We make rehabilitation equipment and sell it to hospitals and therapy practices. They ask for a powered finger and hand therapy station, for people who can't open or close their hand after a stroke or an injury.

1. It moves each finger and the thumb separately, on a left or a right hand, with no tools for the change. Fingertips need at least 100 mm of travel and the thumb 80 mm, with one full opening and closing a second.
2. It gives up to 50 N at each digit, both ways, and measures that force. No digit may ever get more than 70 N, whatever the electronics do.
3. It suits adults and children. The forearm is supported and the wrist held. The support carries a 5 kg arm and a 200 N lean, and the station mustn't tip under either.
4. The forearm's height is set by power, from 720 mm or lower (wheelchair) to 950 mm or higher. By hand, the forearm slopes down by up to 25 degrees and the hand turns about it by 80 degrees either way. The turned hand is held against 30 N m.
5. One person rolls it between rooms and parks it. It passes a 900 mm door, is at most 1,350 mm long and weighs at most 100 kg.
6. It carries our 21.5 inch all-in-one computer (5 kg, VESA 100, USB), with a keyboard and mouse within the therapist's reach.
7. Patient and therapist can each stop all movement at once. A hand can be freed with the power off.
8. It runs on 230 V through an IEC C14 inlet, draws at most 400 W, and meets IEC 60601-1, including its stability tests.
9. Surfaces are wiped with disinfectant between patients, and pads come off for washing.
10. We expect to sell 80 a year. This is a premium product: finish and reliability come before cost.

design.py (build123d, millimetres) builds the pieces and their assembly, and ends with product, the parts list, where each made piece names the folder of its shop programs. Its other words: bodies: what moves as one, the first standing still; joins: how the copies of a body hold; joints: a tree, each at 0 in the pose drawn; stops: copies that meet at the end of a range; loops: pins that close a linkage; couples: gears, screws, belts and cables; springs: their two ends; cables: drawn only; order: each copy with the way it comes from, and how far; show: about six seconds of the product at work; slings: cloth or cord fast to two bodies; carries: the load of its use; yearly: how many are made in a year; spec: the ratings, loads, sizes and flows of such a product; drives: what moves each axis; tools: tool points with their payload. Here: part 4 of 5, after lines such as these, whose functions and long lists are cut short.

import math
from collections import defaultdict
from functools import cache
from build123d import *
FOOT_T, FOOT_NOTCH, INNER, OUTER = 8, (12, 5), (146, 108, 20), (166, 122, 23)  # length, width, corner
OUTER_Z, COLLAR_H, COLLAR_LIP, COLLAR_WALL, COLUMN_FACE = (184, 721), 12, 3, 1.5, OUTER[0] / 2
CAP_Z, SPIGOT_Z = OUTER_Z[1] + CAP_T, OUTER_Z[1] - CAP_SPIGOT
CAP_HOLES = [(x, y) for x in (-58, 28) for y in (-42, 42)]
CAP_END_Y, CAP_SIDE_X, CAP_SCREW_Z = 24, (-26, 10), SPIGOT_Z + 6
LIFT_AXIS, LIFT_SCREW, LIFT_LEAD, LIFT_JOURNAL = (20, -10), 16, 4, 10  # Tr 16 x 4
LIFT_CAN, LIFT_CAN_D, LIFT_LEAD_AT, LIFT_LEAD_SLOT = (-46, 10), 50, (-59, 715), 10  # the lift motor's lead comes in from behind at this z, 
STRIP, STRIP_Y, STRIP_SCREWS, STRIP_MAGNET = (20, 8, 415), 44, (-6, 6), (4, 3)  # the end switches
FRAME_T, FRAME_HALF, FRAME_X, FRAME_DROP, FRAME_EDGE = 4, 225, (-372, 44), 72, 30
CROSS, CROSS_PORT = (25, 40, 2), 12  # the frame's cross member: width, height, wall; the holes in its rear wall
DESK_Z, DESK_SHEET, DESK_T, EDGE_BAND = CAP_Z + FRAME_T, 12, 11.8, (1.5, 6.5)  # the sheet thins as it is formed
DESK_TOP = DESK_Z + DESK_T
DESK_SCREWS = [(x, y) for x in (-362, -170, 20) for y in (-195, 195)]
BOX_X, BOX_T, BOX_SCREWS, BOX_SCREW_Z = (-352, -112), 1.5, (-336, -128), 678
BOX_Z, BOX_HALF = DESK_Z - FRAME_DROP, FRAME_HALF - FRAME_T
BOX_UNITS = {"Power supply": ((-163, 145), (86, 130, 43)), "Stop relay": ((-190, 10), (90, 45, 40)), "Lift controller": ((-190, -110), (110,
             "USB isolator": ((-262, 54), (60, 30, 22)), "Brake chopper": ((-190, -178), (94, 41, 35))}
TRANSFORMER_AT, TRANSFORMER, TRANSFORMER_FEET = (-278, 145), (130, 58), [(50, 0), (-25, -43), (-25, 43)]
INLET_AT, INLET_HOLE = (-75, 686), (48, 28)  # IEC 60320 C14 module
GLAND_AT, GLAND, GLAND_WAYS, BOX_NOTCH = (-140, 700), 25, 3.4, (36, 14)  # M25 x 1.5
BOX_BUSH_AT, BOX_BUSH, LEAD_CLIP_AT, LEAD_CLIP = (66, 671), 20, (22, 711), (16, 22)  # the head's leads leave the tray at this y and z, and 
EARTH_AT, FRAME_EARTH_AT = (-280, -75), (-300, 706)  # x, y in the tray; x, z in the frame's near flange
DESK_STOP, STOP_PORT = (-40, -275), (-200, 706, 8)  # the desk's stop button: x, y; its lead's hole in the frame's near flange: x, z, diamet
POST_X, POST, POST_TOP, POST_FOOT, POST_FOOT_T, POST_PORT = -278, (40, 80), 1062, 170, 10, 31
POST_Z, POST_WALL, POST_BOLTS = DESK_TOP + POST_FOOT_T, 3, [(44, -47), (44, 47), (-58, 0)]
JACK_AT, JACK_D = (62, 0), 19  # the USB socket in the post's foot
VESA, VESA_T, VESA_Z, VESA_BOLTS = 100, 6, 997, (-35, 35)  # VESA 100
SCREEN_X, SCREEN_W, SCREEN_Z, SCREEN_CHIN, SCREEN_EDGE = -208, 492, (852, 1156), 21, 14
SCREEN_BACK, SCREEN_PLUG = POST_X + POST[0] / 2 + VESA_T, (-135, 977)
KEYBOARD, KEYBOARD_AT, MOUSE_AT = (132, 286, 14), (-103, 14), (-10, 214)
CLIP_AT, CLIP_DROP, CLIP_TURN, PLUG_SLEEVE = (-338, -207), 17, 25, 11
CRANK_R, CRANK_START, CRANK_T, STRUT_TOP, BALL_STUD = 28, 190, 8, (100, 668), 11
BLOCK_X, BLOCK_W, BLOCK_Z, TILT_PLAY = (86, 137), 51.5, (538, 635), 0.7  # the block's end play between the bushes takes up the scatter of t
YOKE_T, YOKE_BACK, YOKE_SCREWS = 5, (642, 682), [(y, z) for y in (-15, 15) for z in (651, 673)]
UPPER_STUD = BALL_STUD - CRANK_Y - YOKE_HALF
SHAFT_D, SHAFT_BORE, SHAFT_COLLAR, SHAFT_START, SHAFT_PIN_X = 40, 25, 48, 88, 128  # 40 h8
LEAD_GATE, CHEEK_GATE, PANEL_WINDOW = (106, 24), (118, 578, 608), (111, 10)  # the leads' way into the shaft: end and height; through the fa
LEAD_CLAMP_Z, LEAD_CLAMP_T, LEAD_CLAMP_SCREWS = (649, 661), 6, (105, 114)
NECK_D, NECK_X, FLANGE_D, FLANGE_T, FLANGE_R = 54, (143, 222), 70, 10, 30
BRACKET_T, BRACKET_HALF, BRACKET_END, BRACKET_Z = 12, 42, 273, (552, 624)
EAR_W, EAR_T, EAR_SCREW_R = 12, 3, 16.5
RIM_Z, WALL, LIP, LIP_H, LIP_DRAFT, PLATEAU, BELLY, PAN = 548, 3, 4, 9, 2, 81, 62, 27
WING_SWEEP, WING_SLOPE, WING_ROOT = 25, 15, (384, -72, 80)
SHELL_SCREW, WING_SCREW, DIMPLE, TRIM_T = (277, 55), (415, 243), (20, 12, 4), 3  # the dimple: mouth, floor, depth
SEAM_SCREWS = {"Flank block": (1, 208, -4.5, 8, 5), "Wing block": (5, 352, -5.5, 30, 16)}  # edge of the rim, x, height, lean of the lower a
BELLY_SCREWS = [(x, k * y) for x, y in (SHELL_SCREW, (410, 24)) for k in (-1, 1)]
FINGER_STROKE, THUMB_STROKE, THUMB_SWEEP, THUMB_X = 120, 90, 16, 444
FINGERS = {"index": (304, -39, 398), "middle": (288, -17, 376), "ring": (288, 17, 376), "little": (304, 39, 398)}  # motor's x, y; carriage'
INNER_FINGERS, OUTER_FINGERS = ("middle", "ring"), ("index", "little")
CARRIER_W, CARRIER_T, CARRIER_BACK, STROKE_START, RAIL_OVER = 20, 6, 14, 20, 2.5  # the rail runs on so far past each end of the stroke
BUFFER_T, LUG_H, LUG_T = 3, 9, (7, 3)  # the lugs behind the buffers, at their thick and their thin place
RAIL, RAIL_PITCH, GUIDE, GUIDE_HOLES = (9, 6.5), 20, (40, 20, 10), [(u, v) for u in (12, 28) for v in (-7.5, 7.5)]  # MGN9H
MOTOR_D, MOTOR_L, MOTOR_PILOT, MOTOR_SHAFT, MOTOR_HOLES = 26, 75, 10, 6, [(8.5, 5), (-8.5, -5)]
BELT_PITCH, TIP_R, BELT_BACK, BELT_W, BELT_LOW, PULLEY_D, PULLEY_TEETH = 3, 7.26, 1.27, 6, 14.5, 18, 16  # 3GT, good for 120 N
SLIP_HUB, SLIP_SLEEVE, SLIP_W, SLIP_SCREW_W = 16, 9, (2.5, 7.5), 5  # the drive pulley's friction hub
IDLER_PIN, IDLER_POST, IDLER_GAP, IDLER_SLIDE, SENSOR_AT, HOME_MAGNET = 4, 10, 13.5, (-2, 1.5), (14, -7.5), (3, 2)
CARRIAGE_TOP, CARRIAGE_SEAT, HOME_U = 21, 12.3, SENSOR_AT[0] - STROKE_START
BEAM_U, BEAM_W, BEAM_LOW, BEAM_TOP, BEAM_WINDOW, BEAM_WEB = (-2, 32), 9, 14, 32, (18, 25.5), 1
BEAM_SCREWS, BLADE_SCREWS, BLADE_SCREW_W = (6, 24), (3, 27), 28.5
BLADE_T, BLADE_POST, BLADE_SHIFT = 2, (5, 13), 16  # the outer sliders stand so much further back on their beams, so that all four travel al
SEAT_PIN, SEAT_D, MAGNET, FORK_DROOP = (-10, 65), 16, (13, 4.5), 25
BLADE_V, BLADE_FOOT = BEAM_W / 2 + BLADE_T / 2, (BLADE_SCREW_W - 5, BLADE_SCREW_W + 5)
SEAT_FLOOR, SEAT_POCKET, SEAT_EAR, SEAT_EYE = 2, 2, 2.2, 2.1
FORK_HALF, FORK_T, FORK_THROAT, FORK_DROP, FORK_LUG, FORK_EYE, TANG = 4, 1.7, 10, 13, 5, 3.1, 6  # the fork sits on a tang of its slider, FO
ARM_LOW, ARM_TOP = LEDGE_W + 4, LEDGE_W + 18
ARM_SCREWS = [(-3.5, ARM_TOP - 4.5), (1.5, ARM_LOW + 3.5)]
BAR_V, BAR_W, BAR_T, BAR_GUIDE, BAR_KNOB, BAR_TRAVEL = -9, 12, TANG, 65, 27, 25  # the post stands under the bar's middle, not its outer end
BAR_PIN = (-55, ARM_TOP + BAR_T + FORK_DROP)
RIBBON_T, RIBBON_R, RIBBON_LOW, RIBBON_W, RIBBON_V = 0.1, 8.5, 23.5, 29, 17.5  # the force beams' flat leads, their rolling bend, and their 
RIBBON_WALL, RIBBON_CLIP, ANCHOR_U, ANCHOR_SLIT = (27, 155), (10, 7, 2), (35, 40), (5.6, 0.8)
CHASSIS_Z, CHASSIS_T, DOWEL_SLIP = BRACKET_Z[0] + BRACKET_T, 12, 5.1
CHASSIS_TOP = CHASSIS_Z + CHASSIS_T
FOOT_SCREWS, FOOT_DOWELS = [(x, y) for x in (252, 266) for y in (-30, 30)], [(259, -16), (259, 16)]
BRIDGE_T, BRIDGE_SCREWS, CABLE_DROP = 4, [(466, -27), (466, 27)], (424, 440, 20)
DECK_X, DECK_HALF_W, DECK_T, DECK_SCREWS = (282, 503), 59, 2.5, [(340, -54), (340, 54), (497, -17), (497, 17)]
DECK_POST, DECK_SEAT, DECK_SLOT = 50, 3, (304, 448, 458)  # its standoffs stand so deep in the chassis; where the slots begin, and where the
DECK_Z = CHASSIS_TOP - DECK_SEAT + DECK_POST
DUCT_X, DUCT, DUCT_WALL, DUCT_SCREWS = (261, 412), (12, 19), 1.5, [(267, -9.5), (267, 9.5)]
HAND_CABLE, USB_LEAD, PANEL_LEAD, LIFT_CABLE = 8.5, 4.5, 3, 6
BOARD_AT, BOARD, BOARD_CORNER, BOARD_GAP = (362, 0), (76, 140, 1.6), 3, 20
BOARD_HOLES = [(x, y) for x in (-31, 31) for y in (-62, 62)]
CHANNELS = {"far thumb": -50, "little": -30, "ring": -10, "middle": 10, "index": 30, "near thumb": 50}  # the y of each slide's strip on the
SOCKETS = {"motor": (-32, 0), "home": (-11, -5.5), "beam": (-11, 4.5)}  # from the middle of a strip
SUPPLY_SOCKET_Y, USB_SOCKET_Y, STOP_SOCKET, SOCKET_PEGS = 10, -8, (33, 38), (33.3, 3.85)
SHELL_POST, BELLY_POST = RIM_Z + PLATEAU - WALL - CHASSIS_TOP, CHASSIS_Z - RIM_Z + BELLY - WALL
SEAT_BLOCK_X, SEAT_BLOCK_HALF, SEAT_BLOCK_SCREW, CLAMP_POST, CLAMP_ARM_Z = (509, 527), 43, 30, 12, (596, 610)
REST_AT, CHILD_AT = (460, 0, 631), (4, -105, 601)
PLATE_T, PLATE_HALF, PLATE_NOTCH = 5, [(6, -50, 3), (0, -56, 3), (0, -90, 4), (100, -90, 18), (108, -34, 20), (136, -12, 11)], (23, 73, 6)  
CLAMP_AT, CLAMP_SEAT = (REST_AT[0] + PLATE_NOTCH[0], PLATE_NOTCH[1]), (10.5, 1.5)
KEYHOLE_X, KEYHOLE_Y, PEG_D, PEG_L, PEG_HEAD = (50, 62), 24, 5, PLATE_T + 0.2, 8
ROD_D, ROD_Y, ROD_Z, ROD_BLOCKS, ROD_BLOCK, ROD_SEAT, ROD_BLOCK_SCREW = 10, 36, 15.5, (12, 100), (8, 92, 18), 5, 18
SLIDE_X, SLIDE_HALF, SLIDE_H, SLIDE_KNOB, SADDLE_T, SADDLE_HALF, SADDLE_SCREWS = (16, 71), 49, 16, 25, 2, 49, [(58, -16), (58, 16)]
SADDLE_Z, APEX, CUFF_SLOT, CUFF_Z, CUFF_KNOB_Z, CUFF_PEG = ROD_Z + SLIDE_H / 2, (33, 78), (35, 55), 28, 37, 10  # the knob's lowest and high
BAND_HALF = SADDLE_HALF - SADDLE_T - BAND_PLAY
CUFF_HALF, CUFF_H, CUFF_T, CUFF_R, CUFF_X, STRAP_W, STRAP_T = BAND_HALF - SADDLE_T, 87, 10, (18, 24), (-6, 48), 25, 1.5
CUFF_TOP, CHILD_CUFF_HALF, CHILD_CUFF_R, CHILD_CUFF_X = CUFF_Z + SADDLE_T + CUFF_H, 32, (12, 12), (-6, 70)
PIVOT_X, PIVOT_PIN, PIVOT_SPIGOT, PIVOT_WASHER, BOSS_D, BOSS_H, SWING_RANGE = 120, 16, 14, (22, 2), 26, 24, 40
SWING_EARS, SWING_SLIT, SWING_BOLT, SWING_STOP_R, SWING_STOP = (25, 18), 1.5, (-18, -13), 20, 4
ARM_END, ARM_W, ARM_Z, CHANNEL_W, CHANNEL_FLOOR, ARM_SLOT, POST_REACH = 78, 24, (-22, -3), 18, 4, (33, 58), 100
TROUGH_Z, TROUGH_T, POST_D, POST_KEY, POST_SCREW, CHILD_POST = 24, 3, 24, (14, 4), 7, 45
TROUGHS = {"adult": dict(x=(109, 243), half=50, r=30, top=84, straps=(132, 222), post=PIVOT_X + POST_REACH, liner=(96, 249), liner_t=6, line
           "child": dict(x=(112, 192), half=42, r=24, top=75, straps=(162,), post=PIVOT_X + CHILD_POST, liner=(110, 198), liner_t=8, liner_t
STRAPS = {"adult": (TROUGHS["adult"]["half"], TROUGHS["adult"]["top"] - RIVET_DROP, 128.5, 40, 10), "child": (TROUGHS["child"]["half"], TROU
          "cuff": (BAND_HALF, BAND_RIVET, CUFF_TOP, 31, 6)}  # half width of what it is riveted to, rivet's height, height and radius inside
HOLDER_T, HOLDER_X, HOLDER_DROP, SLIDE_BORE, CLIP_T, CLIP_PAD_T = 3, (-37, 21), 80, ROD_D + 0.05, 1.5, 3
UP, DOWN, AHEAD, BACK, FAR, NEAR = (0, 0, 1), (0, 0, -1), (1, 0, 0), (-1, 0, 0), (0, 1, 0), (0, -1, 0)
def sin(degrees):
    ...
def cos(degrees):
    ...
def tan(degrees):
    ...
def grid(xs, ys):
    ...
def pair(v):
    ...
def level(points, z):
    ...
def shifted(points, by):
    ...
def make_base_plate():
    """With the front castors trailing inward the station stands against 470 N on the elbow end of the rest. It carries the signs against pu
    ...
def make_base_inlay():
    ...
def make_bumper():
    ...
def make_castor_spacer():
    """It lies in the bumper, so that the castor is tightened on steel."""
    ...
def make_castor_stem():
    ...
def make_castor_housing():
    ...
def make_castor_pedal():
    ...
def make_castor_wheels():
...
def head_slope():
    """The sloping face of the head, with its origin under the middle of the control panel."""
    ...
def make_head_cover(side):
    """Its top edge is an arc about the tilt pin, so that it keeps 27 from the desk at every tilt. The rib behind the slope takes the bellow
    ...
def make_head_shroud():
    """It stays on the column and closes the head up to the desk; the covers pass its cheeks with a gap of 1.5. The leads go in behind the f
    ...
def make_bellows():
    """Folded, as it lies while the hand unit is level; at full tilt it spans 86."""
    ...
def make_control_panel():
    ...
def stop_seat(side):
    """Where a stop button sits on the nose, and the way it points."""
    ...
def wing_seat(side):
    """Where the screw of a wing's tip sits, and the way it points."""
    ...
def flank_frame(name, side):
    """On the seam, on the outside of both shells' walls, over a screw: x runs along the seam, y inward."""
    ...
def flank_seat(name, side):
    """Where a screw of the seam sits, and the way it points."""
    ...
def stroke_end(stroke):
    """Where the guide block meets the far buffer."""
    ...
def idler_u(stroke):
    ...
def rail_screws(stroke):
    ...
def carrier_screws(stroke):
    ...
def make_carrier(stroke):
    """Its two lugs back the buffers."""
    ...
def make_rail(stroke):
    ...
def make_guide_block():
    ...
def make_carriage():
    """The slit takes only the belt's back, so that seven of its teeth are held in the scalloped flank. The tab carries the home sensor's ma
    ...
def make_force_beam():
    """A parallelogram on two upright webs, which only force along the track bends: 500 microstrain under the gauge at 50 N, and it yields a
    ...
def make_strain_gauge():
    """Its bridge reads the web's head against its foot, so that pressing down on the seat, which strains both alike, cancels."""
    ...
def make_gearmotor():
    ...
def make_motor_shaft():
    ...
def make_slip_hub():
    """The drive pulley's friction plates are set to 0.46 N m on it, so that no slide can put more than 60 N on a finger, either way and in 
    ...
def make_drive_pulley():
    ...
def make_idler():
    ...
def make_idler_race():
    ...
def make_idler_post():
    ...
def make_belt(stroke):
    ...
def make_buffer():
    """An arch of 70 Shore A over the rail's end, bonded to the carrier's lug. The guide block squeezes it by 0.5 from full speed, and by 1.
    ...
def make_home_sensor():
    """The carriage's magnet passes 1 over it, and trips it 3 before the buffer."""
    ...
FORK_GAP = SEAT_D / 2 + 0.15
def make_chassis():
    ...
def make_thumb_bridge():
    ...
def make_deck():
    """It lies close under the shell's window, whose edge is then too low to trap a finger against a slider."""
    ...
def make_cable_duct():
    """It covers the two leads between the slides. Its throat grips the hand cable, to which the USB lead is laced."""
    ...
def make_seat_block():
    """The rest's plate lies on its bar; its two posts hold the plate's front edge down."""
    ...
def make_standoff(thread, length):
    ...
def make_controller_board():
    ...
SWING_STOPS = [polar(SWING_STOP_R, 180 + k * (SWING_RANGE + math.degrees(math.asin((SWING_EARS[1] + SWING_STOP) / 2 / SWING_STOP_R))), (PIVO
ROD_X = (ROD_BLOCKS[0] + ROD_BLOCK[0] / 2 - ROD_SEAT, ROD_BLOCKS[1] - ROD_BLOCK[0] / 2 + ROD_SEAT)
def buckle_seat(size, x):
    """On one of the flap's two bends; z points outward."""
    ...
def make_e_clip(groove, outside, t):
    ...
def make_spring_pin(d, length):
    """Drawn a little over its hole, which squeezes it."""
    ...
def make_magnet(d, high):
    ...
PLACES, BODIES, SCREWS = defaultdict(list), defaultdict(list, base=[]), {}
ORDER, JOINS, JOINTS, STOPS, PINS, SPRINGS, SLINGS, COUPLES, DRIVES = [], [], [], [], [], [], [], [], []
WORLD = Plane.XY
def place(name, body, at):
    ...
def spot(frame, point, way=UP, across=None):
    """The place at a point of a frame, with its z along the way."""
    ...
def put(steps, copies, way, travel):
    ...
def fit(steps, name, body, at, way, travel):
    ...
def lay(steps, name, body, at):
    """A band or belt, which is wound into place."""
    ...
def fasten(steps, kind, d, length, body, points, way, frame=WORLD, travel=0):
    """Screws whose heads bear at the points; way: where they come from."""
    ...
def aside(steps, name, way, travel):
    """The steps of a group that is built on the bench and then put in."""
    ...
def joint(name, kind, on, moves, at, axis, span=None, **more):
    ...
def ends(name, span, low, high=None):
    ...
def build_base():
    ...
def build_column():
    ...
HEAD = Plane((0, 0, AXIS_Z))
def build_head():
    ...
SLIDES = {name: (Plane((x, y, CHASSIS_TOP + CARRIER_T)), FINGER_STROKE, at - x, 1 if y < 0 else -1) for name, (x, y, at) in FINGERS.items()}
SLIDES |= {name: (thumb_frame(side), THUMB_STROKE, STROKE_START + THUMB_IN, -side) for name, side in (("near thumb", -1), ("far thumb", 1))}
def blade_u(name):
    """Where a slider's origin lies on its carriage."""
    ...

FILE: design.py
def build_slide(steps, name):
    frame, stroke, c, side = SLIDES[name]
    kind, up, end = "Finger" if stroke == FINGER_STROKE else "Thumb", frame.z_dir, idler_u(stroke)
    bench, car, far = aside(steps, f"{name} slide", up, 110), spot(frame, (c, 0, 0)), spot(frame, (end, 0, 0))
    if name in OUTER_FINGERS:  # its motor passes the inner carrier a little to the side
        steps[-1] = {"put": steps[-1]["put"], "path": [[0, -1.5 * side, 0], [0, 0, 110]]}
    carrier = fit(bench, f"{kind} carrier", "hand", frame, up, 20)
    motor, shaft = place("Gearmotor", "hand", spot(frame, (0, 0, -CARRIER_T))), place("Motor shaft", f"{name} pulley", spot(frame, (0, 0, -CARRIER_T)))
    put(bench, [motor, shaft], -up, 35)
    fasten(bench, "Sunk screw", 3, 10, "hand", level(MOTOR_HOLES, 0), UP, frame)
    guide = place(f"{kind} guide", name, car)
    put(bench, [place(f"{kind} rail", "hand", frame), guide], up, 30)
    fasten(bench, "Cap screw", 3, 8, "hand", [(u, 0, RAIL[1] - 3.5) for u in rail_screws(stroke)], UP, frame)
    buffers = [fit(bench, "Buffer", "hand", spot(frame, (u, 0, 0), AHEAD), up, 15) for u in (STROKE_START - BUFFER_T, stroke_end(stroke))]
    JOINS.extend([b, carrier, "glue"] for b in buffers)
    JOINS.append([fit(bench, "Home sensor", "hand", spot(frame, (*SENSOR_AT, 0)), up, 20), carrier, "glue"])
    sensor = aside(bench, f"{name} carriage", up, 20)
    carriage, beam = fit(sensor, "Carriage", name, car, up, 20), fit(sensor, "Force beam", name, car, up, 15)
    fasten(sensor, "Sunk screw", 3, 8, name, [(u, 0, GUIDE[2]) for u in BEAM_SCREWS], DOWN, car)
    JOINS.append([fit(sensor, "Strain gauge", name, car, frame.x_dir, 5), beam, "glue"])
    JOINS.append([fit(sensor, "Ribbon anchor", name, car, up, 25), carriage, "glue"])
    JOINS.append([fit(sensor, "Home magnet", name, spot(car, (HOME_U, SENSOR_AT[1], GUIDE[2])), up, 5), carriage, "glue"])
    fasten(bench, "Button screw", 3, 5, name, level(GUIDE_HOLES, CARRIAGE_SEAT), UP, car, 25)
    pulley = place("Drive pulley", f"{name} pulley", frame)
    put(bench, [place("Slip hub", f"{name} pulley", frame), pulley], up, 25)
    fasten(bench, "Set screw", 3, 5, f"{name} pulley", [(-7.5, 0, SLIP_SCREW_W)], BACK, frame)
    post = fit(bench, "Idler post", "hand", far, up, 15)
    fasten(bench, "Button screw", 4, 12, "hand", [(0, 0, -CARRIER_T)], DOWN, far)
    idler = place("Idler", f"{name} idler", far)
    put(bench, [place("Idler race", "hand", far), idler], up, 20)
    JOINS.append([fit(bench, "Idler clip", "hand", spot(far, (0, 0, BELT_LOW + BELT_W + 2.07), UP, BACK), frame.x_dir, 15), post, "snap"])
    belt = lay(bench, f"{kind} belt", "hand", frame)
    fit(bench, f"{kind} slider {'near' if frame.origin.Y < 0 else 'far'}", name, spot(car, (blade_u(name), side * BLADE_V + BLADE_T / 2, 0), NEAR), frame.y_dir * side, 15)
    fasten(bench, "Sunk screw", 3, 10, name, [(u, side * (BLADE_V + BLADE_T / 2), BLADE_SCREW_W) for u in BLADE_SCREWS], (0, side, 0), car)
    if kind == "Thumb":
        wall = fit(bench, "Ribbon guide", "hand", spot(frame, (sum(RIBBON_WALL) / 2, 0, 0), UP, (-side, 0, 0)), frame.y_dir * -side, 15)
        clip = fit(bench, "Ribbon clip", "hand", spot(frame, (STROKE_START + stroke / 2, -side * RIBBON_V, RIBBON_W), (0, side, 0)), up, 10)
        JOINS.extend([[wall, carrier, "glue"], [clip, wall, "glue"]])
    span = (STROKE_START - c, STROKE_START + stroke - c)
    joint(name, "slide", "hand", name, car.from_local_coords((GUIDE[0] / 2, 0, 5)), frame.x_dir, span)
    joint(f"{name} pulley", "hinge", "hand", f"{name} pulley", frame.from_local_coords((0, 0, -10)), up)
    joint(f"{name} idler", "hinge", "hand", f"{name} idler", far.from_local_coords((0, 0, BELT_LOW + 3)), up)
    ends(name, span, (guide, buffers[0]), (guide, buffers[1]))
    COUPLES.append({"follows": f"{name} pulley", "drive": name, "ratio": -360 / (PULLEY_TEETH * BELT_PITCH), "between": [pulley, carriage], "belt": belt})
    COUPLES.append({"follows": f"{name} idler", "drive": f"{name} pulley", "between": [idler, pulley], "belt": belt})
    # 40 mN m at 5,700 rpm through 12:1 of 80% efficiency on a pulley of 15.28 pitch diameter. The motor's peak is 80 N, of which the slip hub passes 60; after a slip the slide is homed again.
    DRIVES.append({"joint": name, "by": [motor, shaft], "rated": 50, "peak": 60, "speed": 380, "brake": False})


def build_seat(name, body, pin, lie):
    """A fork with its hinged seat and fingertip magnet; the fork's screw comes from the side of y. lie: the seat's place on the same hinge."""
    bench = aside(ORDER, f"{name} fork", pin.z_dir, 15)
    fork, seat = fit(bench, "Seat fork", body, pin, pin.z_dir, 15), fit(bench, "Magnet seat", f"{name} seat", lie, pin.z_dir, 15)
    for k in (-1, 1):
        JOINS.append([fit(bench, "Seat pin", body, spot(pin, (0, k * (FORK_GAP + FORK_T), 0), (0, -k, 0)), pin.y_dir * k, 6), fork, "press"])
    fasten(ORDER, "Button screw", 3, 10, body, [(0, FORK_LUG, -FORK_DROP - TANG / 2)], FAR, pin, 11)
    JOINS.append([fit(ORDER, "Fingertip magnet", f"{name} seat", lie.offset(-SEAT_POCKET), lie.z_dir, 10), seat, "magnet"])
    joint(f"{name} seat", "hinge", body, f"{name} seat", pin.origin, pin.y_dir, holds_by="load")


BOARD_FRAME = Plane((*BOARD_AT, CHASSIS_Z - BOARD_GAP), x_dir=AHEAD, z_dir=DOWN)
SHELL = Plane((0, 0, RIM_Z))


def stop_frame(side):
    at, way = stop_seat(side)
    return Plane(at + SHELL.origin, x_dir=Vector(UP).cross(way), z_dir=way)

def build_hand_unit():
    bench = aside(ORDER, "chassis", UP, 130)
    fit(bench, "Chassis", "hand", Pos(0, 0, CHASSIS_Z), UP, 20)
    for name in INNER_FINGERS + OUTER_FINGERS:
        x, y, _ = FINGERS[name]
        build_slide(bench, name)
        fasten(bench, "Cap screw", 4, 12, "hand", [(x + u, y, CHASSIS_Z + 5) for u in carrier_screws(FINGER_STROKE)], DOWN)
    fit(bench, "Cable duct", "hand", Pos(0, 0, CHASSIS_TOP), UP, 40)
    fasten(bench, "Button screw", 3, 10, "hand", level(DUCT_SCREWS, CHASSIS_TOP + 3), UP)
    fit(bench, "Thumb bridge", "hand", Pos(0, 0, CHASSIS_Z), DOWN, 20)
    fasten(bench, "Cap screw", 5, 12, "hand", level(BRIDGE_SCREWS, CHASSIS_Z - BRIDGE_T), DOWN)
    for name in ("near thumb", "far thumb"):
        build_slide(bench, name)
        fasten(bench, "Button screw", 4, 8, "hand", [(u, 0, -CARRIER_T - BRIDGE_T) for u in carrier_screws(THUMB_STROKE)], DOWN, SLIDES[name][0])
    fit(bench, "Seat block", "hand", Pos(0, 0, CHASSIS_TOP), UP, 60)
    fasten(bench, "Cap screw", 6, 25, "hand", [(sum(SEAT_BLOCK_X) / 2, y, CHASSIS_Z) for y in pair(SEAT_BLOCK_SCREW)], DOWN)
    top_screws = [(SHELL_SCREW[0], y) for y in pair(SHELL_SCREW[1])]
    for name, points, z, way in (("Board standoff", shifted(BOARD_HOLES, BOARD_AT), CHASSIS_Z, DOWN), ("Belly standoff", BELLY_SCREWS, CHASSIS_Z, DOWN), ("Deck standoff", DECK_SCREWS, CHASSIS_TOP - DECK_SEAT, UP), ("Shell standoff", top_screws, CHASSIS_TOP, UP)):
        put(bench, [place(name, "hand", spot(WORLD, p, way)) for p in level(points, z)], way, 15)
    fit(bench, "Controller board", "hand", BOARD_FRAME, DOWN, 70)
    fasten(bench, "Button screw", 3, 8, "hand", level(BOARD_HOLES, BOARD[2]), UP, BOARD_FRAME)
    under = aside(bench, "deck", UP, 45)
    deck = fit(under, "Deck", "hand", Pos(0, 0, DECK_Z), UP, 45)
    JOINS.extend([fit(under, "Ribbon clip", "hand", spot(WORLD, (x + STROKE_START + FINGER_STROKE / 2, y, DECK_Z), DOWN), DOWN, 5), deck, "glue"] for x, y, _ in FINGERS.values())
    fasten(bench, "Sunk screw", 3, 10, "hand", level(DECK_SCREWS, DECK_Z + DECK_T), UP)
    fasten(ORDER, "Cap screw", 6, 22, "hand", level(FOOT_SCREWS, BRACKET_Z[0]), DOWN)

    bench = aside(ORDER, "upper shell", UP, 130)
    shell = fit(bench, "Upper shell", "hand", SHELL, UP, 20)
    for side, name in ((-1, "Side frame near"), (1, "Side frame far")):
        JOINS.append([fit(bench, name, "hand", SHELL, Vector(-0.3, 0.3 * side, 1).normalized(), 100), shell, "glue"])
        JOINS.extend([fit(bench, name, "hand", SHELL.location * flank_frame(name, side).location, flank_frame(name, side).y_dir, 15), shell, "glue"] for name in SEAM_SCREWS)
    fasten(ORDER, "Button screw", 4, 10, "hand", level(top_screws, RIM_Z + PLATEAU), UP)
    for seat in map(stop_frame, (-1, 1)):  # the contacts are held up from below, and the button is screwed into them
        fit(ORDER, "Stop contacts", "hand", seat.offset(-WALL), DOWN, 60)
        put(ORDER, [place("Stop collar", "hand", seat), place("Stop button", "hand", seat)], seat.z_dir, 25)
    bench = aside(ORDER, "lower shell", DOWN, 90)
    pan = fit(bench, "Lower shell", "hand", SHELL, UP, 20)
    for side, name in ((-1, "Belly frame near"), (1, "Belly frame far")):
        JOINS.append([fit(bench, name, "hand", SHELL, Vector(-0.3, 0.5 * side, -1).normalized(), 80), pan, "glue"])
        at, way = wing_seat(side)
        downhill = Vector(way.X, way.Y).normalized() * way.Z - Vector(0, 0, sin(WING_SLOPE))
        JOINS.append([fit(bench, "Wing boss", "hand", Plane(at + SHELL.origin - way * WALL, x_dir=downhill, z_dir=way), UP, 40), pan, "glue"])
        at, way = flank_seat("Flank block", side)
        JOINS.append([fit(bench, "Seam ear", "hand", Plane(at + SHELL.origin, x_dir=Vector(UP).cross(way), z_dir=way), way, 15), pan, "glue"])
    fasten(ORDER, "Button screw", 4, 10, "hand", level(BELLY_SCREWS, RIM_Z - BELLY), DOWN)
    for side in (-1, 1):
        for (at, way), ear, length in ((wing_seat(side), 0, 13), (flank_seat("Wing block", side), 0, 13), (flank_seat("Flank block", side), LIP, 19)):
            fasten(ORDER, "Tapping screw", 4.2, length, "hand", [at + SHELL.origin + way * ear], way)

    for name in INNER_FINGERS + OUTER_FINGERS:
        frame, _, c, side = SLIDES[name]
        lie = spot(frame, (c + blade_u(name) + SEAT_PIN[0], side * BLADE_V, SEAT_PIN[1]), UP, (-side, 0, 0))
        build_seat(name, name, Plane(lie.location * Rot(0, side * (90 + FORK_DROOP), 0)), lie)
    for which in ("near", "far"):
        name = f"{which} thumb"
        frame, _, c, side = SLIDES[name]
        car, up = spot(frame, (c, 0, 0)), frame.z_dir
        fit(ORDER, f"Thumb arm {which}", name, car, up, 25)
        fasten(ORDER, "Sunk screw", 3, 8, name, [(u, side * (BLADE_V + BLADE_T / 2), w) for u, w in ARM_SCREWS], (0, side, 0), car)
        bar = fit(ORDER, "Thumb bar", f"{name} bar", spot(car, (0, side * BAR_V, ARM_TOP)), up, 20)
        guide = fit(ORDER, "Guide screw", name, spot(car, (BAR_GUIDE, side * BAR_V, ARM_TOP + BAR_T + 0.15)), up, 15)
        knob = fit(ORDER, "Bar knob", name, spot(car, (BAR_KNOB, side * BAR_V, ARM_TOP + BAR_T)), up, 15)
        joint(f"{name} bar", "slide", name, f"{name} bar", car.from_local_coords((BAR_KNOB, side * BAR_V, ARM_TOP + 1)), frame.x_dir, (0, BAR_TRAVEL), holds_by=[knob, bar])
        ends(f"{name} bar", (0, BAR_TRAVEL), (bar, guide), (bar, knob))
        pin = spot(car, (BAR_PIN[0], side * BAR_V, BAR_PIN[1]), UP, (-side, 0, 0))
        build_seat(name, f"{name} bar", pin, pin)


def build_strap(steps, name, body, frame, x):
    side, rivet = STRAPS[name][:2]
    halves = [fit(steps, f"{name.capitalize()} {half}", body, spot(frame, (x, 0, 0)), frame.z_dir, 90) for half in ("strap", "flap")]
    for k in (-1, 1):
        fit(steps, "Cuff rivet" if name == "cuff" else "Strap rivet", body, spot(frame, (x, k * (side + STRAP_T), rivet), (0, k, 0)), frame.y_dir * k, 12)
    if name in TROUGHS:
        seat = spot(frame, *buckle_seat(name, x))
        JOINS.append([fit(steps, "Strap buckle", body, seat, seat.z_dir, 10), halves[1], "sew"])  # the flap runs through it


def build_rest(size, frame, host):
    # Pads and liners lie on self-adhesive hook tape, and come off for washing
    adult, s, up = size == "adult", TROUGHS[size], frame.z_dir
    wrist, cuff, swing, reach = ("wrist", "cuff", "swing", "reach") if adult else (host,) * 4
    label, pivot = size.capitalize(), spot(frame, (PIVOT_X, 0, 0))
    bench = aside(ORDER, f"{size} rest", up, 60)
    if not adult:
        ORDER[-1] = {"put": ORDER[-1]["put"], "path": [[0, 0, KEYHOLE_X[1] - KEYHOLE_X[0]], [0, -60, 0]]}
    plate = fit(bench, "Rest plate", host, frame, up, 15)
    pin = fit(bench, "Pivot pin", host, pivot, -up, 15)
    stops = [fit(bench, "Swing stop pin", host, spot(frame, (*p, -PLATE_T)), -up, 12) for p in SWING_STOPS]
    JOINS.extend([[pin, plate, "weld"], *([stop, plate, "press"] for stop in stops)])
    guides = aside(bench, f"{size} guides", up, 20)
    front = fit(guides, "Rod block", host, spot(frame, (ROD_BLOCKS[0], 0, PLATE_T)), up, 20)
    rods = [fit(guides, "Guide rod", host, spot(frame, (ROD_X[0] + 0.05, y, ROD_Z), AHEAD), frame.x_dir, 15) for y in pair(ROD_Y)]
    slide = fit(guides, "Wrist slide", wrist, spot(frame, (0, 0, ROD_Z)), frame.x_dir, 95)
    rear = fit(guides, "Rod block", host, spot(frame, (ROD_BLOCKS[1], 0, PLATE_T), UP, BACK), frame.x_dir, 15)
    fasten(bench, "Sunk screw", 4, 12, host, level(grid(ROD_BLOCKS, pair(ROD_BLOCK_SCREW)), 0), DOWN, frame)
    locks = [fit(bench, "Slide knob", wrist, spot(frame, (sum(SLIDE_X) / 2, k * (ROD_Y + ROD_D / 2 - 0.02 + SLIDE_KNOB), ROD_Z), (0, k, 0)), frame.y_dir * k, 15) for k in (-1, 1)]
    saddle = fit(bench, "Wrist saddle", wrist, frame, up, 20)
    fasten(bench, "Button screw", 4, 10, wrist, level(SADDLE_SCREWS, SADDLE_Z + SADDLE_T), UP, frame)
    nuts = aside(bench, f"{size} band", up, 50)
    band = fit(nuts, "Cuff band", cuff, frame, up, 20)
    JOINS.extend([fit(nuts, "Clinch nut", cuff, spot(frame, (APEX[0], k * CUFF_HALF, CUFF_KNOB_Z), (0, -k, 0)), frame.y_dir * -k, 6), band, "press"] for k in (-1, 1))
    JOINS.append([fit(nuts, f"{label} cuff pad", cuff, frame, up, 70), band, "glue"])
    if adult:
        build_strap(nuts, "cuff", cuff, frame, APEX[0])
    else:
        bow = aside(bench, "hand clip", up, 95)
        clip = fit(bow, "Hand clip", cuff, frame, up, 10)
        JOINS.append([fit(bow, "Clip pad", cuff, spot(frame, (0, 0, CUFF_TOP)), -up, 95), clip, "glue"])
    pegs = [fit(bench, "Peg screw", cuff, spot(frame, (APEX[0], k * (BAND_HALF + PEG_L), CUFF_KNOB_Z + CUFF_PEG), (0, k, 0)), frame.y_dir * k, 12) for k in (-1, 1)]
    knobs = [fit(bench, "Cuff knob", cuff, spot(frame, (APEX[0], k * (SADDLE_HALF + CLIP_T * (not adult)), CUFF_KNOB_Z), (0, k, 0)), frame.y_dir * k, 15) for k in (-1, 1)]
    arm = fit(bench, "Swing arm", swing, pivot, -up, 30)
    fit(bench, "Pivot washer", host, spot(pivot, (0, 0, -BOSS_H - 0.2), DOWN), -up, 10)
    fasten(bench, "Button screw", 6, 12, host, [(0, 0, -BOSS_H - 0.2 - PIVOT_WASHER[1])], DOWN, pivot)
    fit(bench, "Swing lever", swing, spot(pivot, (SWING_BOLT[0], SWING_EARS[1] / 2, SWING_BOLT[1]), FAR), frame.y_dir, 25)
    axis = spot(frame, (s["post"], 0, 0))
    if adult:
        fit(bench, "Trough arm", reach, axis, up, 30)
        star = fit(bench, "Star knob", reach, spot(pivot, (ARM_SLOT[0], 0, -BOSS_H - 0.1), DOWN), -up, 25)
        fit(bench, "Adult post", reach, axis, up, 15)
        fit(bench, "Post knob", reach, spot(axis, (0, 0, -BOSS_H), DOWN), -up, 35)
    else:
        JOINS.append([arm, pin, "clamp"])
        fit(bench, "Child post", reach, axis, up, 30)
        fasten(bench, "Button screw", 6, 16, reach, [(0, 0, -BOSS_H - 0.1)], DOWN, axis)
    trough = fit(bench, f"{label} trough", reach, frame, up, 70)
    fasten(bench, "Button screw", 4, 10, reach, [(x, 0, TROUGH_Z + TROUGH_T) for x in pair(POST_SCREW)], UP, axis)
    JOINS.append([fit(bench, f"{label} liner", reach, frame, up, 70), trough, "glue"])
    for x in s["straps"]:
        build_strap(bench, size, reach, frame, x)
    if adult:
        for y in pair(CLAMP_AT[1]):  # two turns free the rest; they stay in their posts
            ORDER.append({"put": [place("Clamp screw", host, Pos(CLAMP_AT[0], y, REST_AT[2] + PLATE_T - CLAMP_SEAT[1]))], "path": [[0, 0, 13], [-30, 0, 0]]})
        length, high = (ROD_BLOCKS[0] + ROD_BLOCK[0] / 2 - SLIDE_X[0], ROD_BLOCKS[1] - ROD_BLOCK[0] / 2 - SLIDE_X[1]), [z - CUFF_KNOB_Z for z in CUFF_SLOT]
        joint("wrist", "slide", host, wrist, frame.from_local_coords((APEX[0], 0, ROD_Z)), AHEAD, length, holds_by=[locks[0], rods[0]])
        joint("cuff", "slide", wrist, cuff, frame.from_local_coords((APEX[0], 0, CUFF_KNOB_Z)), UP, high, holds_by=[knobs[0], saddle])
        joint("swing", "hinge", host, swing, pivot.from_local_coords((0, 0, -12)), UP, pair(SWING_RANGE), holds_by=[arm, pin])
        joint("reach", "slide", swing, reach, pivot.from_local_coords((50, 0, -10)), AHEAD, (0, ARM_SLOT[1] - ARM_SLOT[0]), holds_by=[star, arm])
        ends("wrist", length, (slide, front), (slide, rear))
        ends("cuff", high, (knobs[0], saddle), (pegs[0], saddle))
        ends("swing", pair(SWING_RANGE), (arm, stops[0]), (arm, stops[1]))
        ends("reach", (0, ARM_SLOT[1] - ARM_SLOT[0]), (star, arm))
    return plate


def build_holder():
    fit(ORDER, "Rest holder", "lift", Pos(), NEAR, 40)
    fasten(ORDER, "Button screw", 6, 20, "lift", [(x, -OUTER[1] / 2 - HOLDER_T, CAP_SCREW_Z) for x in CAP_SIDE_X], NEAR)
    pegs = [fit(ORDER, "Peg screw", "lift", spot(CHILD_REST, (KEYHOLE_X[0], y, PEG_L)), NEAR, 12) for y in pair(KEYHOLE_Y)]
    plate = build_rest("child", CHILD_REST, "lift")
    JOINS.extend([plate, peg, "rests"] for peg in pegs)


CONNECTOR_AT = Vector(BOX_X[0], INLET_AT[0] - 9, INLET_AT[1])
CLIP = Plane((*CLIP_AT, BOX_Z - CLIP_DROP), x_dir=(-cos(CLIP_TURN), sin(CLIP_TURN), 0), z_dir=(sin(CLIP_TURN), cos(CLIP_TURN), 0))


def build_desk():
    bench = aside(ORDER, "frame", UP, 90)
    frame = fit(bench, "Desk frame", "lift", Pos(0, 0, DESK_Z), UP, 20)
    member = fit(bench, "Cross member", "lift", Pos(-COLUMN_FACE, 0, CAP_Z), DOWN, 80)
    JOINS.append([member, frame, "weld"])
    JOINS.extend([fit(bench, "Post nut", "lift", spot(WORLD, p, DOWN), DOWN, 10), frame, "press"] for p in level(shifted(POST_BOLTS, (POST_X, 0)), CAP_Z))
    # Each earth stud has bare metal round it, and its ring lugs and toothed washers under the nut
    fasten(bench, "Button screw", 4, 12, "lift", [(FRAME_EARTH_AT[0], -FRAME_HALF, FRAME_EARTH_AT[1])], NEAR)
    fit(bench, "Earth nut", "lift", spot(WORLD, (FRAME_EARTH_AT[0], -BOX_HALF, FRAME_EARTH_AT[1]), FAR), FAR, 15)
    JOINS.append([fit(bench, "Stop bush", "lift", spot(WORLD, (STOP_PORT[0], -BOX_HALF, STOP_PORT[1]), NEAR), NEAR, 15), frame, "snap"])
    fasten(ORDER, "Button screw", 6, 20, "lift", [(-COLUMN_FACE - CROSS[2], y, CAP_SCREW_Z) for y in pair(CAP_END_Y)], BACK, travel=50)
    fasten(ORDER, "Button screw", 6, 16, "lift", level(CAP_HOLES, DESK_Z), UP)
    bush = place("Member bush", "lift", spot(WORLD, (-COLUMN_FACE - CROSS[0], 0, LIFT_LEAD_AT[1]), AHEAD))
    ORDER.append({"put": [bush], "path": [[-CROSS[0] - 10, 0, 0], [0, 0, -FRAME_DROP - 20]]})
    JOINS.append([bush, member, "glue"])
    bench = aside(ORDER, "desk", UP, 90)
    desk = fit(bench, "Desk", "lift", Pos(0, 0, DESK_Z), UP, 20)
    JOINS.append([lay(bench, "Desk edging", "lift", Pos(0, 0, DESK_Z)), desk, "glue"])
    for side in (-1, 1):
        JOINS.append([fit(bench, "Desk tray", "lift", Pos(0, 0, DESK_TOP) * tray_place(side), UP, 70), desk, "glue"])
    stop = Plane((*DESK_STOP, DESK_TOP))
    fit(bench, "Stop contacts", "lift", stop.offset(-WALL), DOWN, 60)
    put(bench, [place("Stop collar", "lift", stop), place("Stop button", "lift", stop)], UP, 25)
    fasten(ORDER, "Tapping screw", 4.2, 13, "lift", level(DESK_SCREWS, CAP_Z), DOWN, travel=FRAME_DROP + 20)

    bench, floor = aside(ORDER, "supply", DOWN, 90), BOX_Z + BOX_T
    tray = fit(bench, "Supply tray", "lift", Pos(0, 0, BOX_Z), UP, 20)
    for k in (-1, 1):
        JOINS.extend([fit(bench, "Clinch nut", "lift", spot(WORLD, (x, k * (BOX_HALF - BOX_T), BOX_SCREW_Z), (0, -k, 0)), (0, -k, 0), 6), tray, "press"] for x in BOX_SCREWS)
    fit(bench, "Cable gland", "lift", spot(WORLD, (BOX_X[0], *GLAND_AT), BACK), BACK, 15)
    fit(bench, "Gland nut", "lift", spot(WORLD, (BOX_X[0] + BOX_T, *GLAND_AT), AHEAD), AHEAD, 15)
    JOINS.append([fit(bench, "Edge guard", "lift", spot(WORLD, (BOX_X[1] - BOX_T, 0, CAP_Z - 0.5), AHEAD), UP, 25), tray, "glue"])
    JOINS.append([fit(bench, "Tray bush", "lift", spot(WORLD, (BOX_X[1] - BOX_T, *BOX_BUSH_AT), AHEAD), AHEAD, 15), tray, "snap"])
    inlet = fit(bench, "Mains inlet", "lift", Pos(BOX_X[0], *INLET_AT), BACK, 45)
    JOINS.append([inlet, tray, "snap"])
    fasten(bench, "Button screw", 4, 10, "lift", level([EARTH_AT], BOX_Z), DOWN)
    fit(bench, "Earth nut", "lift", Pos(*EARTH_AT, floor), UP, 70)
    for name, (at, _) in BOX_UNITS.items():
        fit(bench, name, "lift", Pos(*at, floor), UP, 80)
        fasten(bench, "Button screw", 4, 8, "lift", level(shifted(unit_feet(name), at), BOX_Z), DOWN)
    fit(bench, "Transformer", "lift", Pos(*TRANSFORMER_AT, floor), UP, 80)
    fasten(bench, "Button screw", 5, 10, "lift", level(shifted(TRANSFORMER_FEET, TRANSFORMER_AT), BOX_Z), DOWN)
    for k in (-1, 1):
        fasten(ORDER, "Button screw", 5, 10, "lift", [(x, k * FRAME_HALF, BOX_SCREW_Z) for x in BOX_SCREWS], (0, k, 0))

    JOINS.append([fit(ORDER, "Mains connector", "lift", Pos(*CONNECTOR_AT), BACK, 40), inlet, "press"])
    clip = fit(ORDER, "Cord clip", "lift", CLIP, DOWN, 20)
    JOINS.extend([[clip, tray, "glue"], [fit(ORDER, "Mains plug", "lift", CLIP.offset(-48), CLIP.x_dir, 50), clip, "snap"]])

    bench = aside(ORDER, "post", UP, 20)
    foot = fit(bench, "Post foot", "lift", Pos(POST_X, 0, DESK_TOP), UP, 20)
    post = fit(bench, "Screen post", "lift", Pos(POST_X, 0, POST_Z), UP, 20)
    fasten(bench, "Sunk screw", 6, 25, "lift", [(POST_X, y, DESK_TOP) for y in pair(POST_PORT)], DOWN)
    JOINS.append([fit(bench, "Post cap", "lift", Pos(POST_X, 0, POST_TOP), UP, 15), post, "glue"])
    fasten(ORDER, "Button screw", 6, 25, "lift", level(shifted(POST_BOLTS, (POST_X, 0)), POST_Z - 5), UP)
    JOINS.append([fit(ORDER, "USB socket", "lift", Pos(POST_X + JACK_AT[0], JACK_AT[1], POST_Z), UP, 30), foot, "snap"])
    bench, screen = aside(ORDER, "computer", AHEAD, 30), Pos(SCREEN_X, 0, VESA_Z)
    computer = place("Computer", "lift", screen)
    put(bench, [computer, place("Screen glass", "lift", screen), place("Computer plugs", "lift", Pos(SCREEN_BACK, *SCREEN_PLUG))], AHEAD, 20)
    fit(bench, "VESA plate", "lift", spot(WORLD, (SCREEN_BACK - VESA_T, 0, VESA_Z), AHEAD), BACK, 20)
    fasten(bench, "Button screw", 4, 12, "lift", [(SCREEN_BACK - VESA_T, y, VESA_Z + z) for y, z in grid(pair(VESA / 2), pair(VESA / 2))], BACK)
    fasten(ORDER, "Button screw", 5, 8, "lift", [(POST_X + POST[0] / 2 - POST_WALL, 0, VESA_Z + z) for z in VESA_BOLTS], BACK, travel=50)
    for name, at, turn in (("Keyboard", KEYBOARD_AT, -3), ("Mouse", MOUSE_AT, 0)):
        JOINS.append([fit(ORDER, name, "lift", Pos(*at, DESK_TOP) * Rot(0, 0, turn), UP, 40), desk, "rests"])


REST, CHILD_REST = Plane(REST_AT), Plane(CHILD_AT, x_dir=DOWN, z_dir=NEAR)
build_base()
build_column()
build_head()
build_hand_unit()
build_rest("adult", REST, "hand")
build_holder()
build_desk()


# ======== Cables
CABLES = []
BOX_FLOOR = BOX_Z + BOX_T
TERMINAL_Z, RUN_Z, LANE_Z = BOX_FLOOR + 34.5, LIFT_LEAD_AT[1], CHASSIS_TOP + DUCT[1] - DUCT_WALL - 0.5 - HAND_CABLE / 2  # at the units' terminals, over the units, along the roll shaft
UNDER_BOARD, TURN_X = BOARD_FRAME.origin.Z - 20, CABLE_DROP[1] + 1
# The computer's leads hang behind the desk: diameter, place at its plugs (x, y), two bends from there (x, y, z), x behind the desk, way through the gland (y, z)
LOOPS = {"mains": (6, (-27, 0), (-72, 6, -86), (-180, 6, -132), -446, (1, -1)), "earth": (4.5, (-6, 7), (-46, 14, -68), (-166, 14, -130), -434, (-1, -1)),
         "socket": (4.5, (-18, -8), (-56, -10, -88), (-130, -12, -160), -444, (-1, 1)), "usb": (4.5, (-8, -4), (-42, -4, -84), (-118, -4, -152), -440, (1, 1))}
CORD_LOOP = [(-420, -84, 686), (-412, -130, 570, 120), (-372, -150, 484, 200), (-316, -160, 420), (-378, -160, 394), (-380, -166, 542, 150)]


def lead(d, body, *corners, finish="black rubber", r=0):
    """A cable along straight runs. A bend has a radius of 3.3 diameters, of r, or of its corner's fourth number; after a body's name it lies on that body, and after "free" it is a loose bow."""
    stations = []
    for c in corners:
        if isinstance(c, str):
            body = c
        else:
            x, y, z, *own = c
            stations.append((body, Vector(x, y, z), own[0] if own else r or 3.3 * d))
    ways = [(b[1] - a[1]).normalized() for a, b in zip(stations, stations[1:])]
    through = [(*stations[0][:2], ways[0])]
    for (on, p, radius), a, b in zip(stations[1:], ways, ways[1:]):
        half = a.get_angle(b) / 2
        crown = [(on, p + (b - a).normalized() * (radius / cos(half) - radius), (a + b).normalized())] if half > 25 else []
        bend = [(on, p - a * radius * tan(half), a), *crown, (on, p + b * radius * tan(half), b)] if half > 0.5 else [(on, p, a)]
        through += [(through[-1][0], *crown[0][1:])] if on == "free" else bend
    through.append((*stations[-1][:2], ways[-1]))
    CABLES.append({"d": d, "finish": finish, "through": [[on, [round(v, 2) for v in p], [round(v, 4) for v in way]] for on, p, way in through]})


def socket(x, y):
    """The top of a socket on the controller board."""
    return BOARD_FRAME.from_local_coords((x, y, BOARD[2] + 6))


def from_computer(name, inside_x, *corners):
    """A lead from the computer's plugs, down behind the desk and through the gland."""
    d, plug, first, second, x, (dy, dz) = LOOPS[name]
    screen, y, z = Vector(SCREEN_BACK, *SCREEN_PLUG), GLAND_AT[0] + dy * GLAND_WAYS, GLAND_AT[1] + dz * GLAND_WAYS
    bends = [(*(screen + Vector(first)), 110), (*(screen + Vector(second)), 60), (x, y, DESK_TOP + 20, 60)]
    lead(d, "lift", screen + Vector(*plug, -22), *bends, (x, y, z), (inside_x, y, z), *corners)


def to_head(d, lane):
    """Out of the tray, along the column's far side, down its corner through the lead clamp, and across to the roll shaft's gate at the height of its lane."""
    (y, z), (clip_x, clip_z), wall = BOX_BUSH_AT, LEAD_CLIP_AT, OUTER[1] / 2 + 1 + d / 2
    up, turn, drop = {USB_LEAD: (-6.3, 64, (82, 64)), HAND_CABLE: (0.4, 69, (86, 57)), PANEL_LEAD: (6.4, 78, (87, 40))}[d]  # its height in the bundle, and where it turns down and across
    corner = CORNER.from_local_coords((CORNER_LEADS[d], d / 2, 0))
    return [(BOX_X[1] + 40 - up, y, z + up), (clip_x - 40 - up, wall, clip_z + up), (turn, wall + 0.3, clip_z + up), (corner.X, corner.Y, LEAD_CLAMP_Z[1] + 12),
            (corner.X, corner.Y, LEAD_CLAMP_Z[0] - 6), "free", (*drop, lane), "tilt"]


def to_board(d, lane, turn, socket_y):
    """Through the head, the roll shaft and the duct, and round to the board's front edge."""
    low = socket(0, 0).Z + 1
    return [*to_head(d, lane), (SHAFT_START + 8, 0, lane), (NECK_X[0] + 20, 0, lane), "hand", (DUCT_X[0], 0, lane), (turn, 0, lane), (turn, 0, low), (BOARD_AT[0] + BOARD[0] / 2, -socket_y, low)]


def at_transformer(x, z):
    return x, TRANSFORMER_AT[1] - math.sqrt(TRANSFORMER[0] ** 2 / 4 - (x - TRANSFORMER_AT[0]) ** 2), z

def wire_desk():
    (inlet_y, inlet_z), inlet_x, (earth_x, earth_y) = INLET_AT, BOX_X[0] + 34, EARTH_AT
    ((supply_x, supply_y), (supply_l, supply_w, _)), ((relay_x, relay_y), (relay_l, relay_w, _)), ((lift_x, lift_y), (lift_l, lift_w, lift_h)), *others = BOX_UNITS.values()
    ((fuse_x, fuse_y), (fuse_l, _, fuse_h)), ((usb_x, usb_y), (usb_l, _, _)), ((chopper_x, chopper_y), (_, chopper_w, _)) = others
    terminals, keys = supply_y - supply_w / 2 + 8, lift_y + 20
    lead(7, "lift", CONNECTOR_AT + Vector(-30, 0, 0), *CORD_LOOP, CLIP.offset(45).origin, CLIP.offset(10).origin)
    lead(6, "lift", (inlet_x, inlet_y + 13, TERMINAL_Z), (inlet_x + 22, inlet_y + 13, TERMINAL_Z), at_transformer(inlet_x + 22, TERMINAL_Z))
    lead(6, "lift", (TRANSFORMER_AT[0] + TRANSFORMER[0] / 2, supply_y, BOX_FLOOR + 20), (supply_x - supply_l / 2, supply_y, BOX_FLOOR + 20))
    lead(2.5, "lift", (inlet_x, inlet_y, inlet_z - 8), (inlet_x + 10, inlet_y, inlet_z - 8), (inlet_x + 20, inlet_y, BOX_FLOOR + 2), (earth_x - 4, earth_y, BOX_FLOOR + 2), finish="#7fa52a plastic")
    stud_x, stud_z = FRAME_EARTH_AT
    lead(2.5, "lift", (earth_x + 4, earth_y, BOX_FLOOR + 2), (earth_x + 24, earth_y, BOX_FLOOR + 2), (earth_x + 24, 25 - BOX_HALF, BOX_FLOOR + 6), (stud_x + 22, 3 - BOX_HALF, stud_z), (stud_x + 4, 3 - BOX_HALF, stud_z), finish="#7fa52a plastic")
    from_computer("mains", inlet_x + 34, at_transformer(inlet_x + 34, TERMINAL_Z))
    from_computer("earth", inlet_x + 6, (earth_x, earth_y - 43, BOX_FLOOR + 3), (earth_x, earth_y - 3.5, BOX_FLOOR + 3))
    jack, high = Vector(POST_X + JACK_AT[0], JACK_AT[1], POST_Z - 24), GLAND_AT[1] + GLAND_WAYS
    from_computer("socket", inlet_x + 60, (jack.X, jack.Y - 40, high), (jack.X, jack.Y, high), jack)
    from_computer("usb", inlet_x + 6, (inlet_x + 6, -30, high + 2), (inlet_x + 6, usb_y, BOX_FLOOR + 11), (usb_x - usb_l / 2, usb_y, BOX_FLOOR + 11))
    lead(6, "lift", (relay_x, terminals, TERMINAL_Z), (relay_x, relay_y + relay_w / 2, TERMINAL_Z))
    for d, x in ((6, relay_x), (3, relay_x + 15)):  # the drive rail; the reset key's two cores
        lead(d, "lift", (x, relay_y - relay_w / 2, BOX_FLOOR + 20), (x, lift_y + lift_w / 2, BOX_FLOOR + 20))
    lead(7, "lift", (relay_x - relay_l / 2, relay_y, BOX_FLOOR + 15), (fuse_x + fuse_l / 2, fuse_y, BOX_FLOOR + 15))
    lead(6, "lift", (chopper_x, lift_y - lift_w / 2, BOX_FLOOR + 20), (chopper_x, chopper_y + chopper_w / 2, BOX_FLOOR + 20))
    drop, can = LIFT_LEAD_AT[0], LIFT_AXIS[0] + LIFT_CAN[0] - LIFT_CAN_D / 2
    lead(LIFT_CABLE, "lift", (lift_x + 20, keys, BOX_FLOOR + lift_h), (lift_x + 20, keys, RUN_Z), (lift_x + 40, 0, RUN_Z), (drop, 0, RUN_Z), (drop, 0, SPIGOT_Z - 30), (can, 0, SPIGOT_Z - 38), r=3 * LIFT_CABLE)
    lead(3, "lift", (0, STRIP_Y - STRIP[1] / 2, SPIGOT_Z - 10), (0, LIFT_AXIS[1] + 40, SPIGOT_Z - 10), finish="grey plastic")
    (stop_x, stop_y), (port_x, port_z, _), beside, clamps = DESK_STOP, STOP_PORT, -FRAME_HALF - 18, relay_y - relay_w / 2 + 4
    lead(4, "lift", (stop_x, stop_y + 11, port_z), (stop_x, beside, port_z), (port_x, beside, port_z), (port_x, clamps, port_z), (port_x, clamps, BOX_FLOOR + 28), finish="grey plastic")
    (bush_y, bush_z), key_x, key_lane = BOX_BUSH_AT, lift_x + lift_l / 2, LANE_Z + (HAND_CABLE + PANEL_LEAD) / 2 + 0.5
    panel = HEAD.origin + head_slope().offset(-0.8).origin + Vector(0, PANEL_LEAD_Y, 0)
    lead(PANEL_LEAD, "lift", (key_x, keys, bush_z + 6.4), (key_x + 10, keys, bush_z + 6.4), (key_x + 10, bush_y, bush_z + 6.4), *to_head(PANEL_LEAD, key_lane), (SHAFT_START + 6, 18, key_lane), (PANEL_WINDOW[0], 0, key_lane),
         (PANEL_WINDOW[0], 0, BLOCK_Z[1] + 9), panel - head_slope().z_dir * 27, panel, r=3 * PANEL_LEAD)
    # Both leads of the hand unit plug in at each end. The tilt only bends them between the lead clamp and the shaft; the roll twists them along the shaft.
    lead(HAND_CABLE, "lift", (fuse_x + 10, fuse_y + 17, BOX_FLOOR + fuse_h), (relay_x - 36, bush_y, RUN_Z - 4), (relay_x + 10, bush_y, RUN_Z - 4), (relay_x + 50, bush_y, bush_z + 0.4),
         *to_board(HAND_CABLE, LANE_Z, TURN_X, SUPPLY_SOCKET_Y), r=3 * HAND_CABLE)
    lead(USB_LEAD, "lift", (usb_x + usb_l / 2, bush_y, bush_z - 6.3), *to_board(USB_LEAD, LANE_Z - (HAND_CABLE + USB_LEAD) / 2 - 0.1, TURN_X - 10, USB_SOCKET_Y))


def wire_slide(name):
    frame, stroke, c, side = SLIDES[name]
    at, low = frame.from_local_coords, lambda p, z=UNDER_BOARD: Vector(p.X, p.Y, z)
    motor, home, beam = (socket(x, CHANNELS[name] + y) for x, y in SOCKETS.values())
    encoder = at((0, 0, 4 - CARRIER_T - MOTOR_L))
    lead(3.5, "hand", encoder + (low(motor, encoder.Z) - encoder).normalized() * 11, low(motor, encoder.Z), motor)
    past_motor = (SENSOR_AT[0] + 3, SENSOR_AT[1] * (-1 if name == "far thumb" else 1), -62)
    lead(1.6, "hand", at((*SENSOR_AT, -CARRIER_T - 0.5)), at(past_motor), low(home, UNDER_BOARD - 4), home, finish="grey plastic")
    gauge, (inlet, outlet), clip, small = c + BEAM_U[1] + 0.35, (c + u for u in ANCHOR_U), STROKE_START + stroke / 2, 3.5
    roll = outlet + 2 + RIBBON_R + (STROKE_START + stroke - c) / 2  # the flat lead's loop rolls half as far as the carriage
    w = RIBBON_LOW if name in FINGERS else RIBBON_W
    bow = [at((gauge, 0, BEAM_WINDOW[0])), (*at((gauge, 0, BEAM_LOW + 1)), 1), (*at((inlet - 0.5, 0, BEAM_LOW + 1)), 1), (*at((inlet - 0.5, 0, w)), 1)]
    if name in FINGERS:
        top, turn, edge = DECK_Z - frame.origin.Z - 0.2, SHELL_SCREW[0] + (7 if name in INNER_FINGERS else 11), math.copysign(BOARD[1] / 2, frame.origin.Y)
        z = at((0, 0, top)).Z
        loop = [(*at((roll, 0, v)), RIBBON_R) for v in (w, top)] + ["hand", at((clip, 0, top)), (turn, frame.origin.Y, z), (turn, edge, z), (turn, edge, UNDER_BOARD), (beam.X, edge, UNDER_BOARD)]
    else:
        wall = -side * (RIBBON_V - 0.2)
        loop = [(*at((roll, v, w)), RIBBON_R) for v in (0, wall)] + ["hand", at((clip, wall, w)), at((STROKE_START, wall, w)), at((STROKE_START, wall, -54))]
    lead(RIBBON_T, name, *bow, *loop, low(beam), beam, finish="#b8741a plastic", r=small)


def wire_stop(side):
    """Two pairs for each button: to its contacts, and back."""
    for k in (-1, 1):
        start, plug = stop_frame(side).from_local_coords((6 * k, -11, -WALL - 21)), socket(STOP_SOCKET[0], -side * STOP_SOCKET[1] + 2 * k)
        lead(2.5, "hand", start, (start.X, start.Y, RIM_Z + 2), (TURN_X + 21, plug.Y, RIM_Z + 2), (TURN_X - 16, plug.Y, UNDER_BOARD), (plug.X, plug.Y, UNDER_BOARD), plug, finish="grey plastic")


wire_desk()
for slide_name in SLIDES:
    wire_slide(slide_name)
wire_stop(-1)
wire_stop(1)


def copies(name, piece):
    return [at * piece for at in PLACES[name]]


if __name__ == "__main__":
    assembly = Compound(children=[
        *copies("Base plate", make_base_plate()),  # Base plate
        *copies("Base inlay", make_base_inlay()),  # Base inlay
        *copies("Bumper", make_bumper()),  # Bumper
        *copies("Castor spacer", make_castor_spacer()),  # Castor spacer
        *copies("Castor stem", make_castor_stem()),  # Castor stem
        *copies("Castor housing", make_castor_housing()),  # Castor housing
        *copies("Castor pedal", make_castor_pedal()),  # Castor pedal
        *copies("Castor wheels", make_castor_wheels()),  # Castor wheels
        *copies("Castor disc", make_castor_disc()),  # Castor disc
        *copies("Column foot", make_column_foot()),  # Column foot
        *copies("Inner tube", make_inner_tube()),  # Inner tube
        *copies("Outer tube", make_outer_tube()),  # Outer tube
        *copies("Column collar", make_column_collar()),  # Column collar
        *copies("Top guide", make_top_guide()),  # Top guide
        *copies("Glide pad", make_glide_pad()),  # Glide pad
        *copies("Sprung pad", make_sprung_pad()),  # Sprung pad
        *copies("Pad spring", make_pad_spring()),  # Pad spring
        *copies("Column magnet", make_magnet(*STRIP_MAGNET)),  # Column magnet
        *copies("Switch strip", make_switch_strip()),  # Switch strip
        *copies("Column cap", make_column_cap()),  # Column cap
        *copies("Thrust tube", make_thrust_tube()),  # Thrust tube
        *copies("Lift nut", make_lift_nut()),  # Lift nut
        *copies("Lift screw", make_lift_screw()),  # Lift screw
        *copies("Stop ring", make_stop_ring()),  # Stop ring
        *copies("Lift motor", make_lift_motor()),  # Lift motor
        *copies("Lift hub", make_lift_hub()),  # Lift hub
        *copies("Cross pin", make_spring_pin(4, 20)),  # Cross pin
        *copies("Tilt yoke", make_tilt_yoke()),  # Tilt yoke
        *copies("Tilt block", make_tilt_block()),  # Tilt block
        *copies("Tilt bush", make_tilt_bush()),  # Tilt bush
        *copies("Tilt pin", make_tilt_pin()),  # Tilt pin
        *copies("Tilt crank", make_tilt_crank()),  # Tilt crank
        *copies("Crank pin", make_spring_pin(5, 30)),  # Crank pin
        *copies("Upper ball stud", make_ball_stud(UPPER_STUD, 17, YOKE_T)),  # Upper ball stud
        *copies("Lower ball stud", make_ball_stud(BALL_STUD, 12, CRANK_T)),  # Lower ball stud
        *copies("Gas tube", make_gas_tube()),  # Gas tube
        *copies("Gas rod", make_gas_rod()),  # Gas rod
        *copies("Lock pin", make_lock_pin()),  # Lock pin
        *copies("Lock spring", make_lock_spring()),  # Lock spring
        *copies("Lock sleeve", make_lock_sleeve()),  # Lock sleeve
        *copies("Lock knob", make_lock_knob()),  # Lock knob
        *copies("Head cover near", make_head_cover(-1)),  # Head cover near
        *copies("Head cover far", make_head_cover(1)),  # Head cover far
        *copies("Head shroud", make_head_shroud()),  # Head shroud
        *copies("Bellows", make_bellows()),  # Bellows
        *copies("Lead clamp", make_lead_clamp()),  # Lead clamp
        *copies("Lead grip", make_lead_grip()),  # Lead grip
        *copies("Lead clip", make_lead_clip()),  # Lead clip
        *copies("Control panel", make_control_panel()),  # Control panel
        *copies("Roll shaft", make_roll_shaft()),  # Roll shaft
        *copies("Roll bush", make_roll_bush()),  # Roll bush
        *copies("Cable bush", make_snap_bush(SHAFT_BORE - 2, EAR_T)),  # Cable bush
        *copies("Neck", make_neck()),  # Neck
        *copies("Neck bracket", make_neck_bracket()),  # Neck bracket
        *copies("Foot pin", make_spring_pin(5, 20)),  # Foot pin
        *copies("Stop washer", make_stop_washer()),  # Stop washer
        *copies("Plunger body", make_plunger_body()),  # Plunger body
        *copies("Plunger knob", make_plunger_knob()),  # Plunger knob
        *copies("Chassis", make_chassis()),  # Chassis
        *copies("Thumb bridge", make_thumb_bridge()),  # Thumb bridge
        *copies("Seat block", make_seat_block()),  # Seat block
        *copies("Deck", make_deck()),  # Deck
        *copies("Cable duct", make_cable_duct()),  # Cable duct
        *copies("Board standoff", make_standoff(3, BOARD_GAP)),  # Board standoff
        *copies("Belly standoff", make_standoff(4, BELLY_POST)),  # Belly standoff
        *copies("Deck standoff", make_standoff(3, DECK_POST)),  # Deck standoff
        *copies("Shell standoff", make_standoff(4, SHELL_POST)),  # Shell standoff
        *copies("Controller board", make_controller_board()),  # Controller board
        *copies("Finger carrier", make_carrier(FINGER_STROKE)),  # Finger carrier
        *copies("Thumb carrier", make_carrier(THUMB_STROKE)),  # Thumb carrier
        *copies("Finger rail", make_rail(FINGER_STROKE)),  # Finger rail
        *copies("Finger guide", make_guide_block()),  # Finger guide
        *copies("Thumb rail", make_rail(THUMB_STROKE)),  # Thumb rail
        *copies("Thumb guide", make_guide_block()),  # Thumb guide
        *copies("Gearmotor", make_gearmotor()),  # Gearmotor
        *copies("Motor shaft", make_motor_shaft()),  # Motor shaft
        *copies("Drive pulley", make_drive_pulley()),  # Drive pulley
        *copies("Slip hub", make_slip_hub()),  # Slip hub
        *copies("Idler", make_idler()),  # Idler
        *copies("Idler race", make_idler_race()),  # Idler race
        *copies("Idler post", make_idler_post()),  # Idler post
        *copies("Idler clip", make_e_clip(3.2, 7, 0.6)),  # Idler clip
        *copies("Finger belt", make_belt(FINGER_STROKE)),  # Finger belt
        *copies("Thumb belt", make_belt(THUMB_STROKE)),  # Thumb belt
        *copies("Buffer", make_buffer()),  # Buffer
        *copies("Home sensor", make_home_sensor()),  # Home sensor
        *copies("Carriage", make_carriage()),  # Carriage
        *copies("Force beam", make_force_beam()),  # Force beam
        *copies("Strain gauge", make_strain_gauge()),  # Strain gauge
        *copies("Home magnet", make_magnet(*HOME_MAGNET)),  # Home magnet
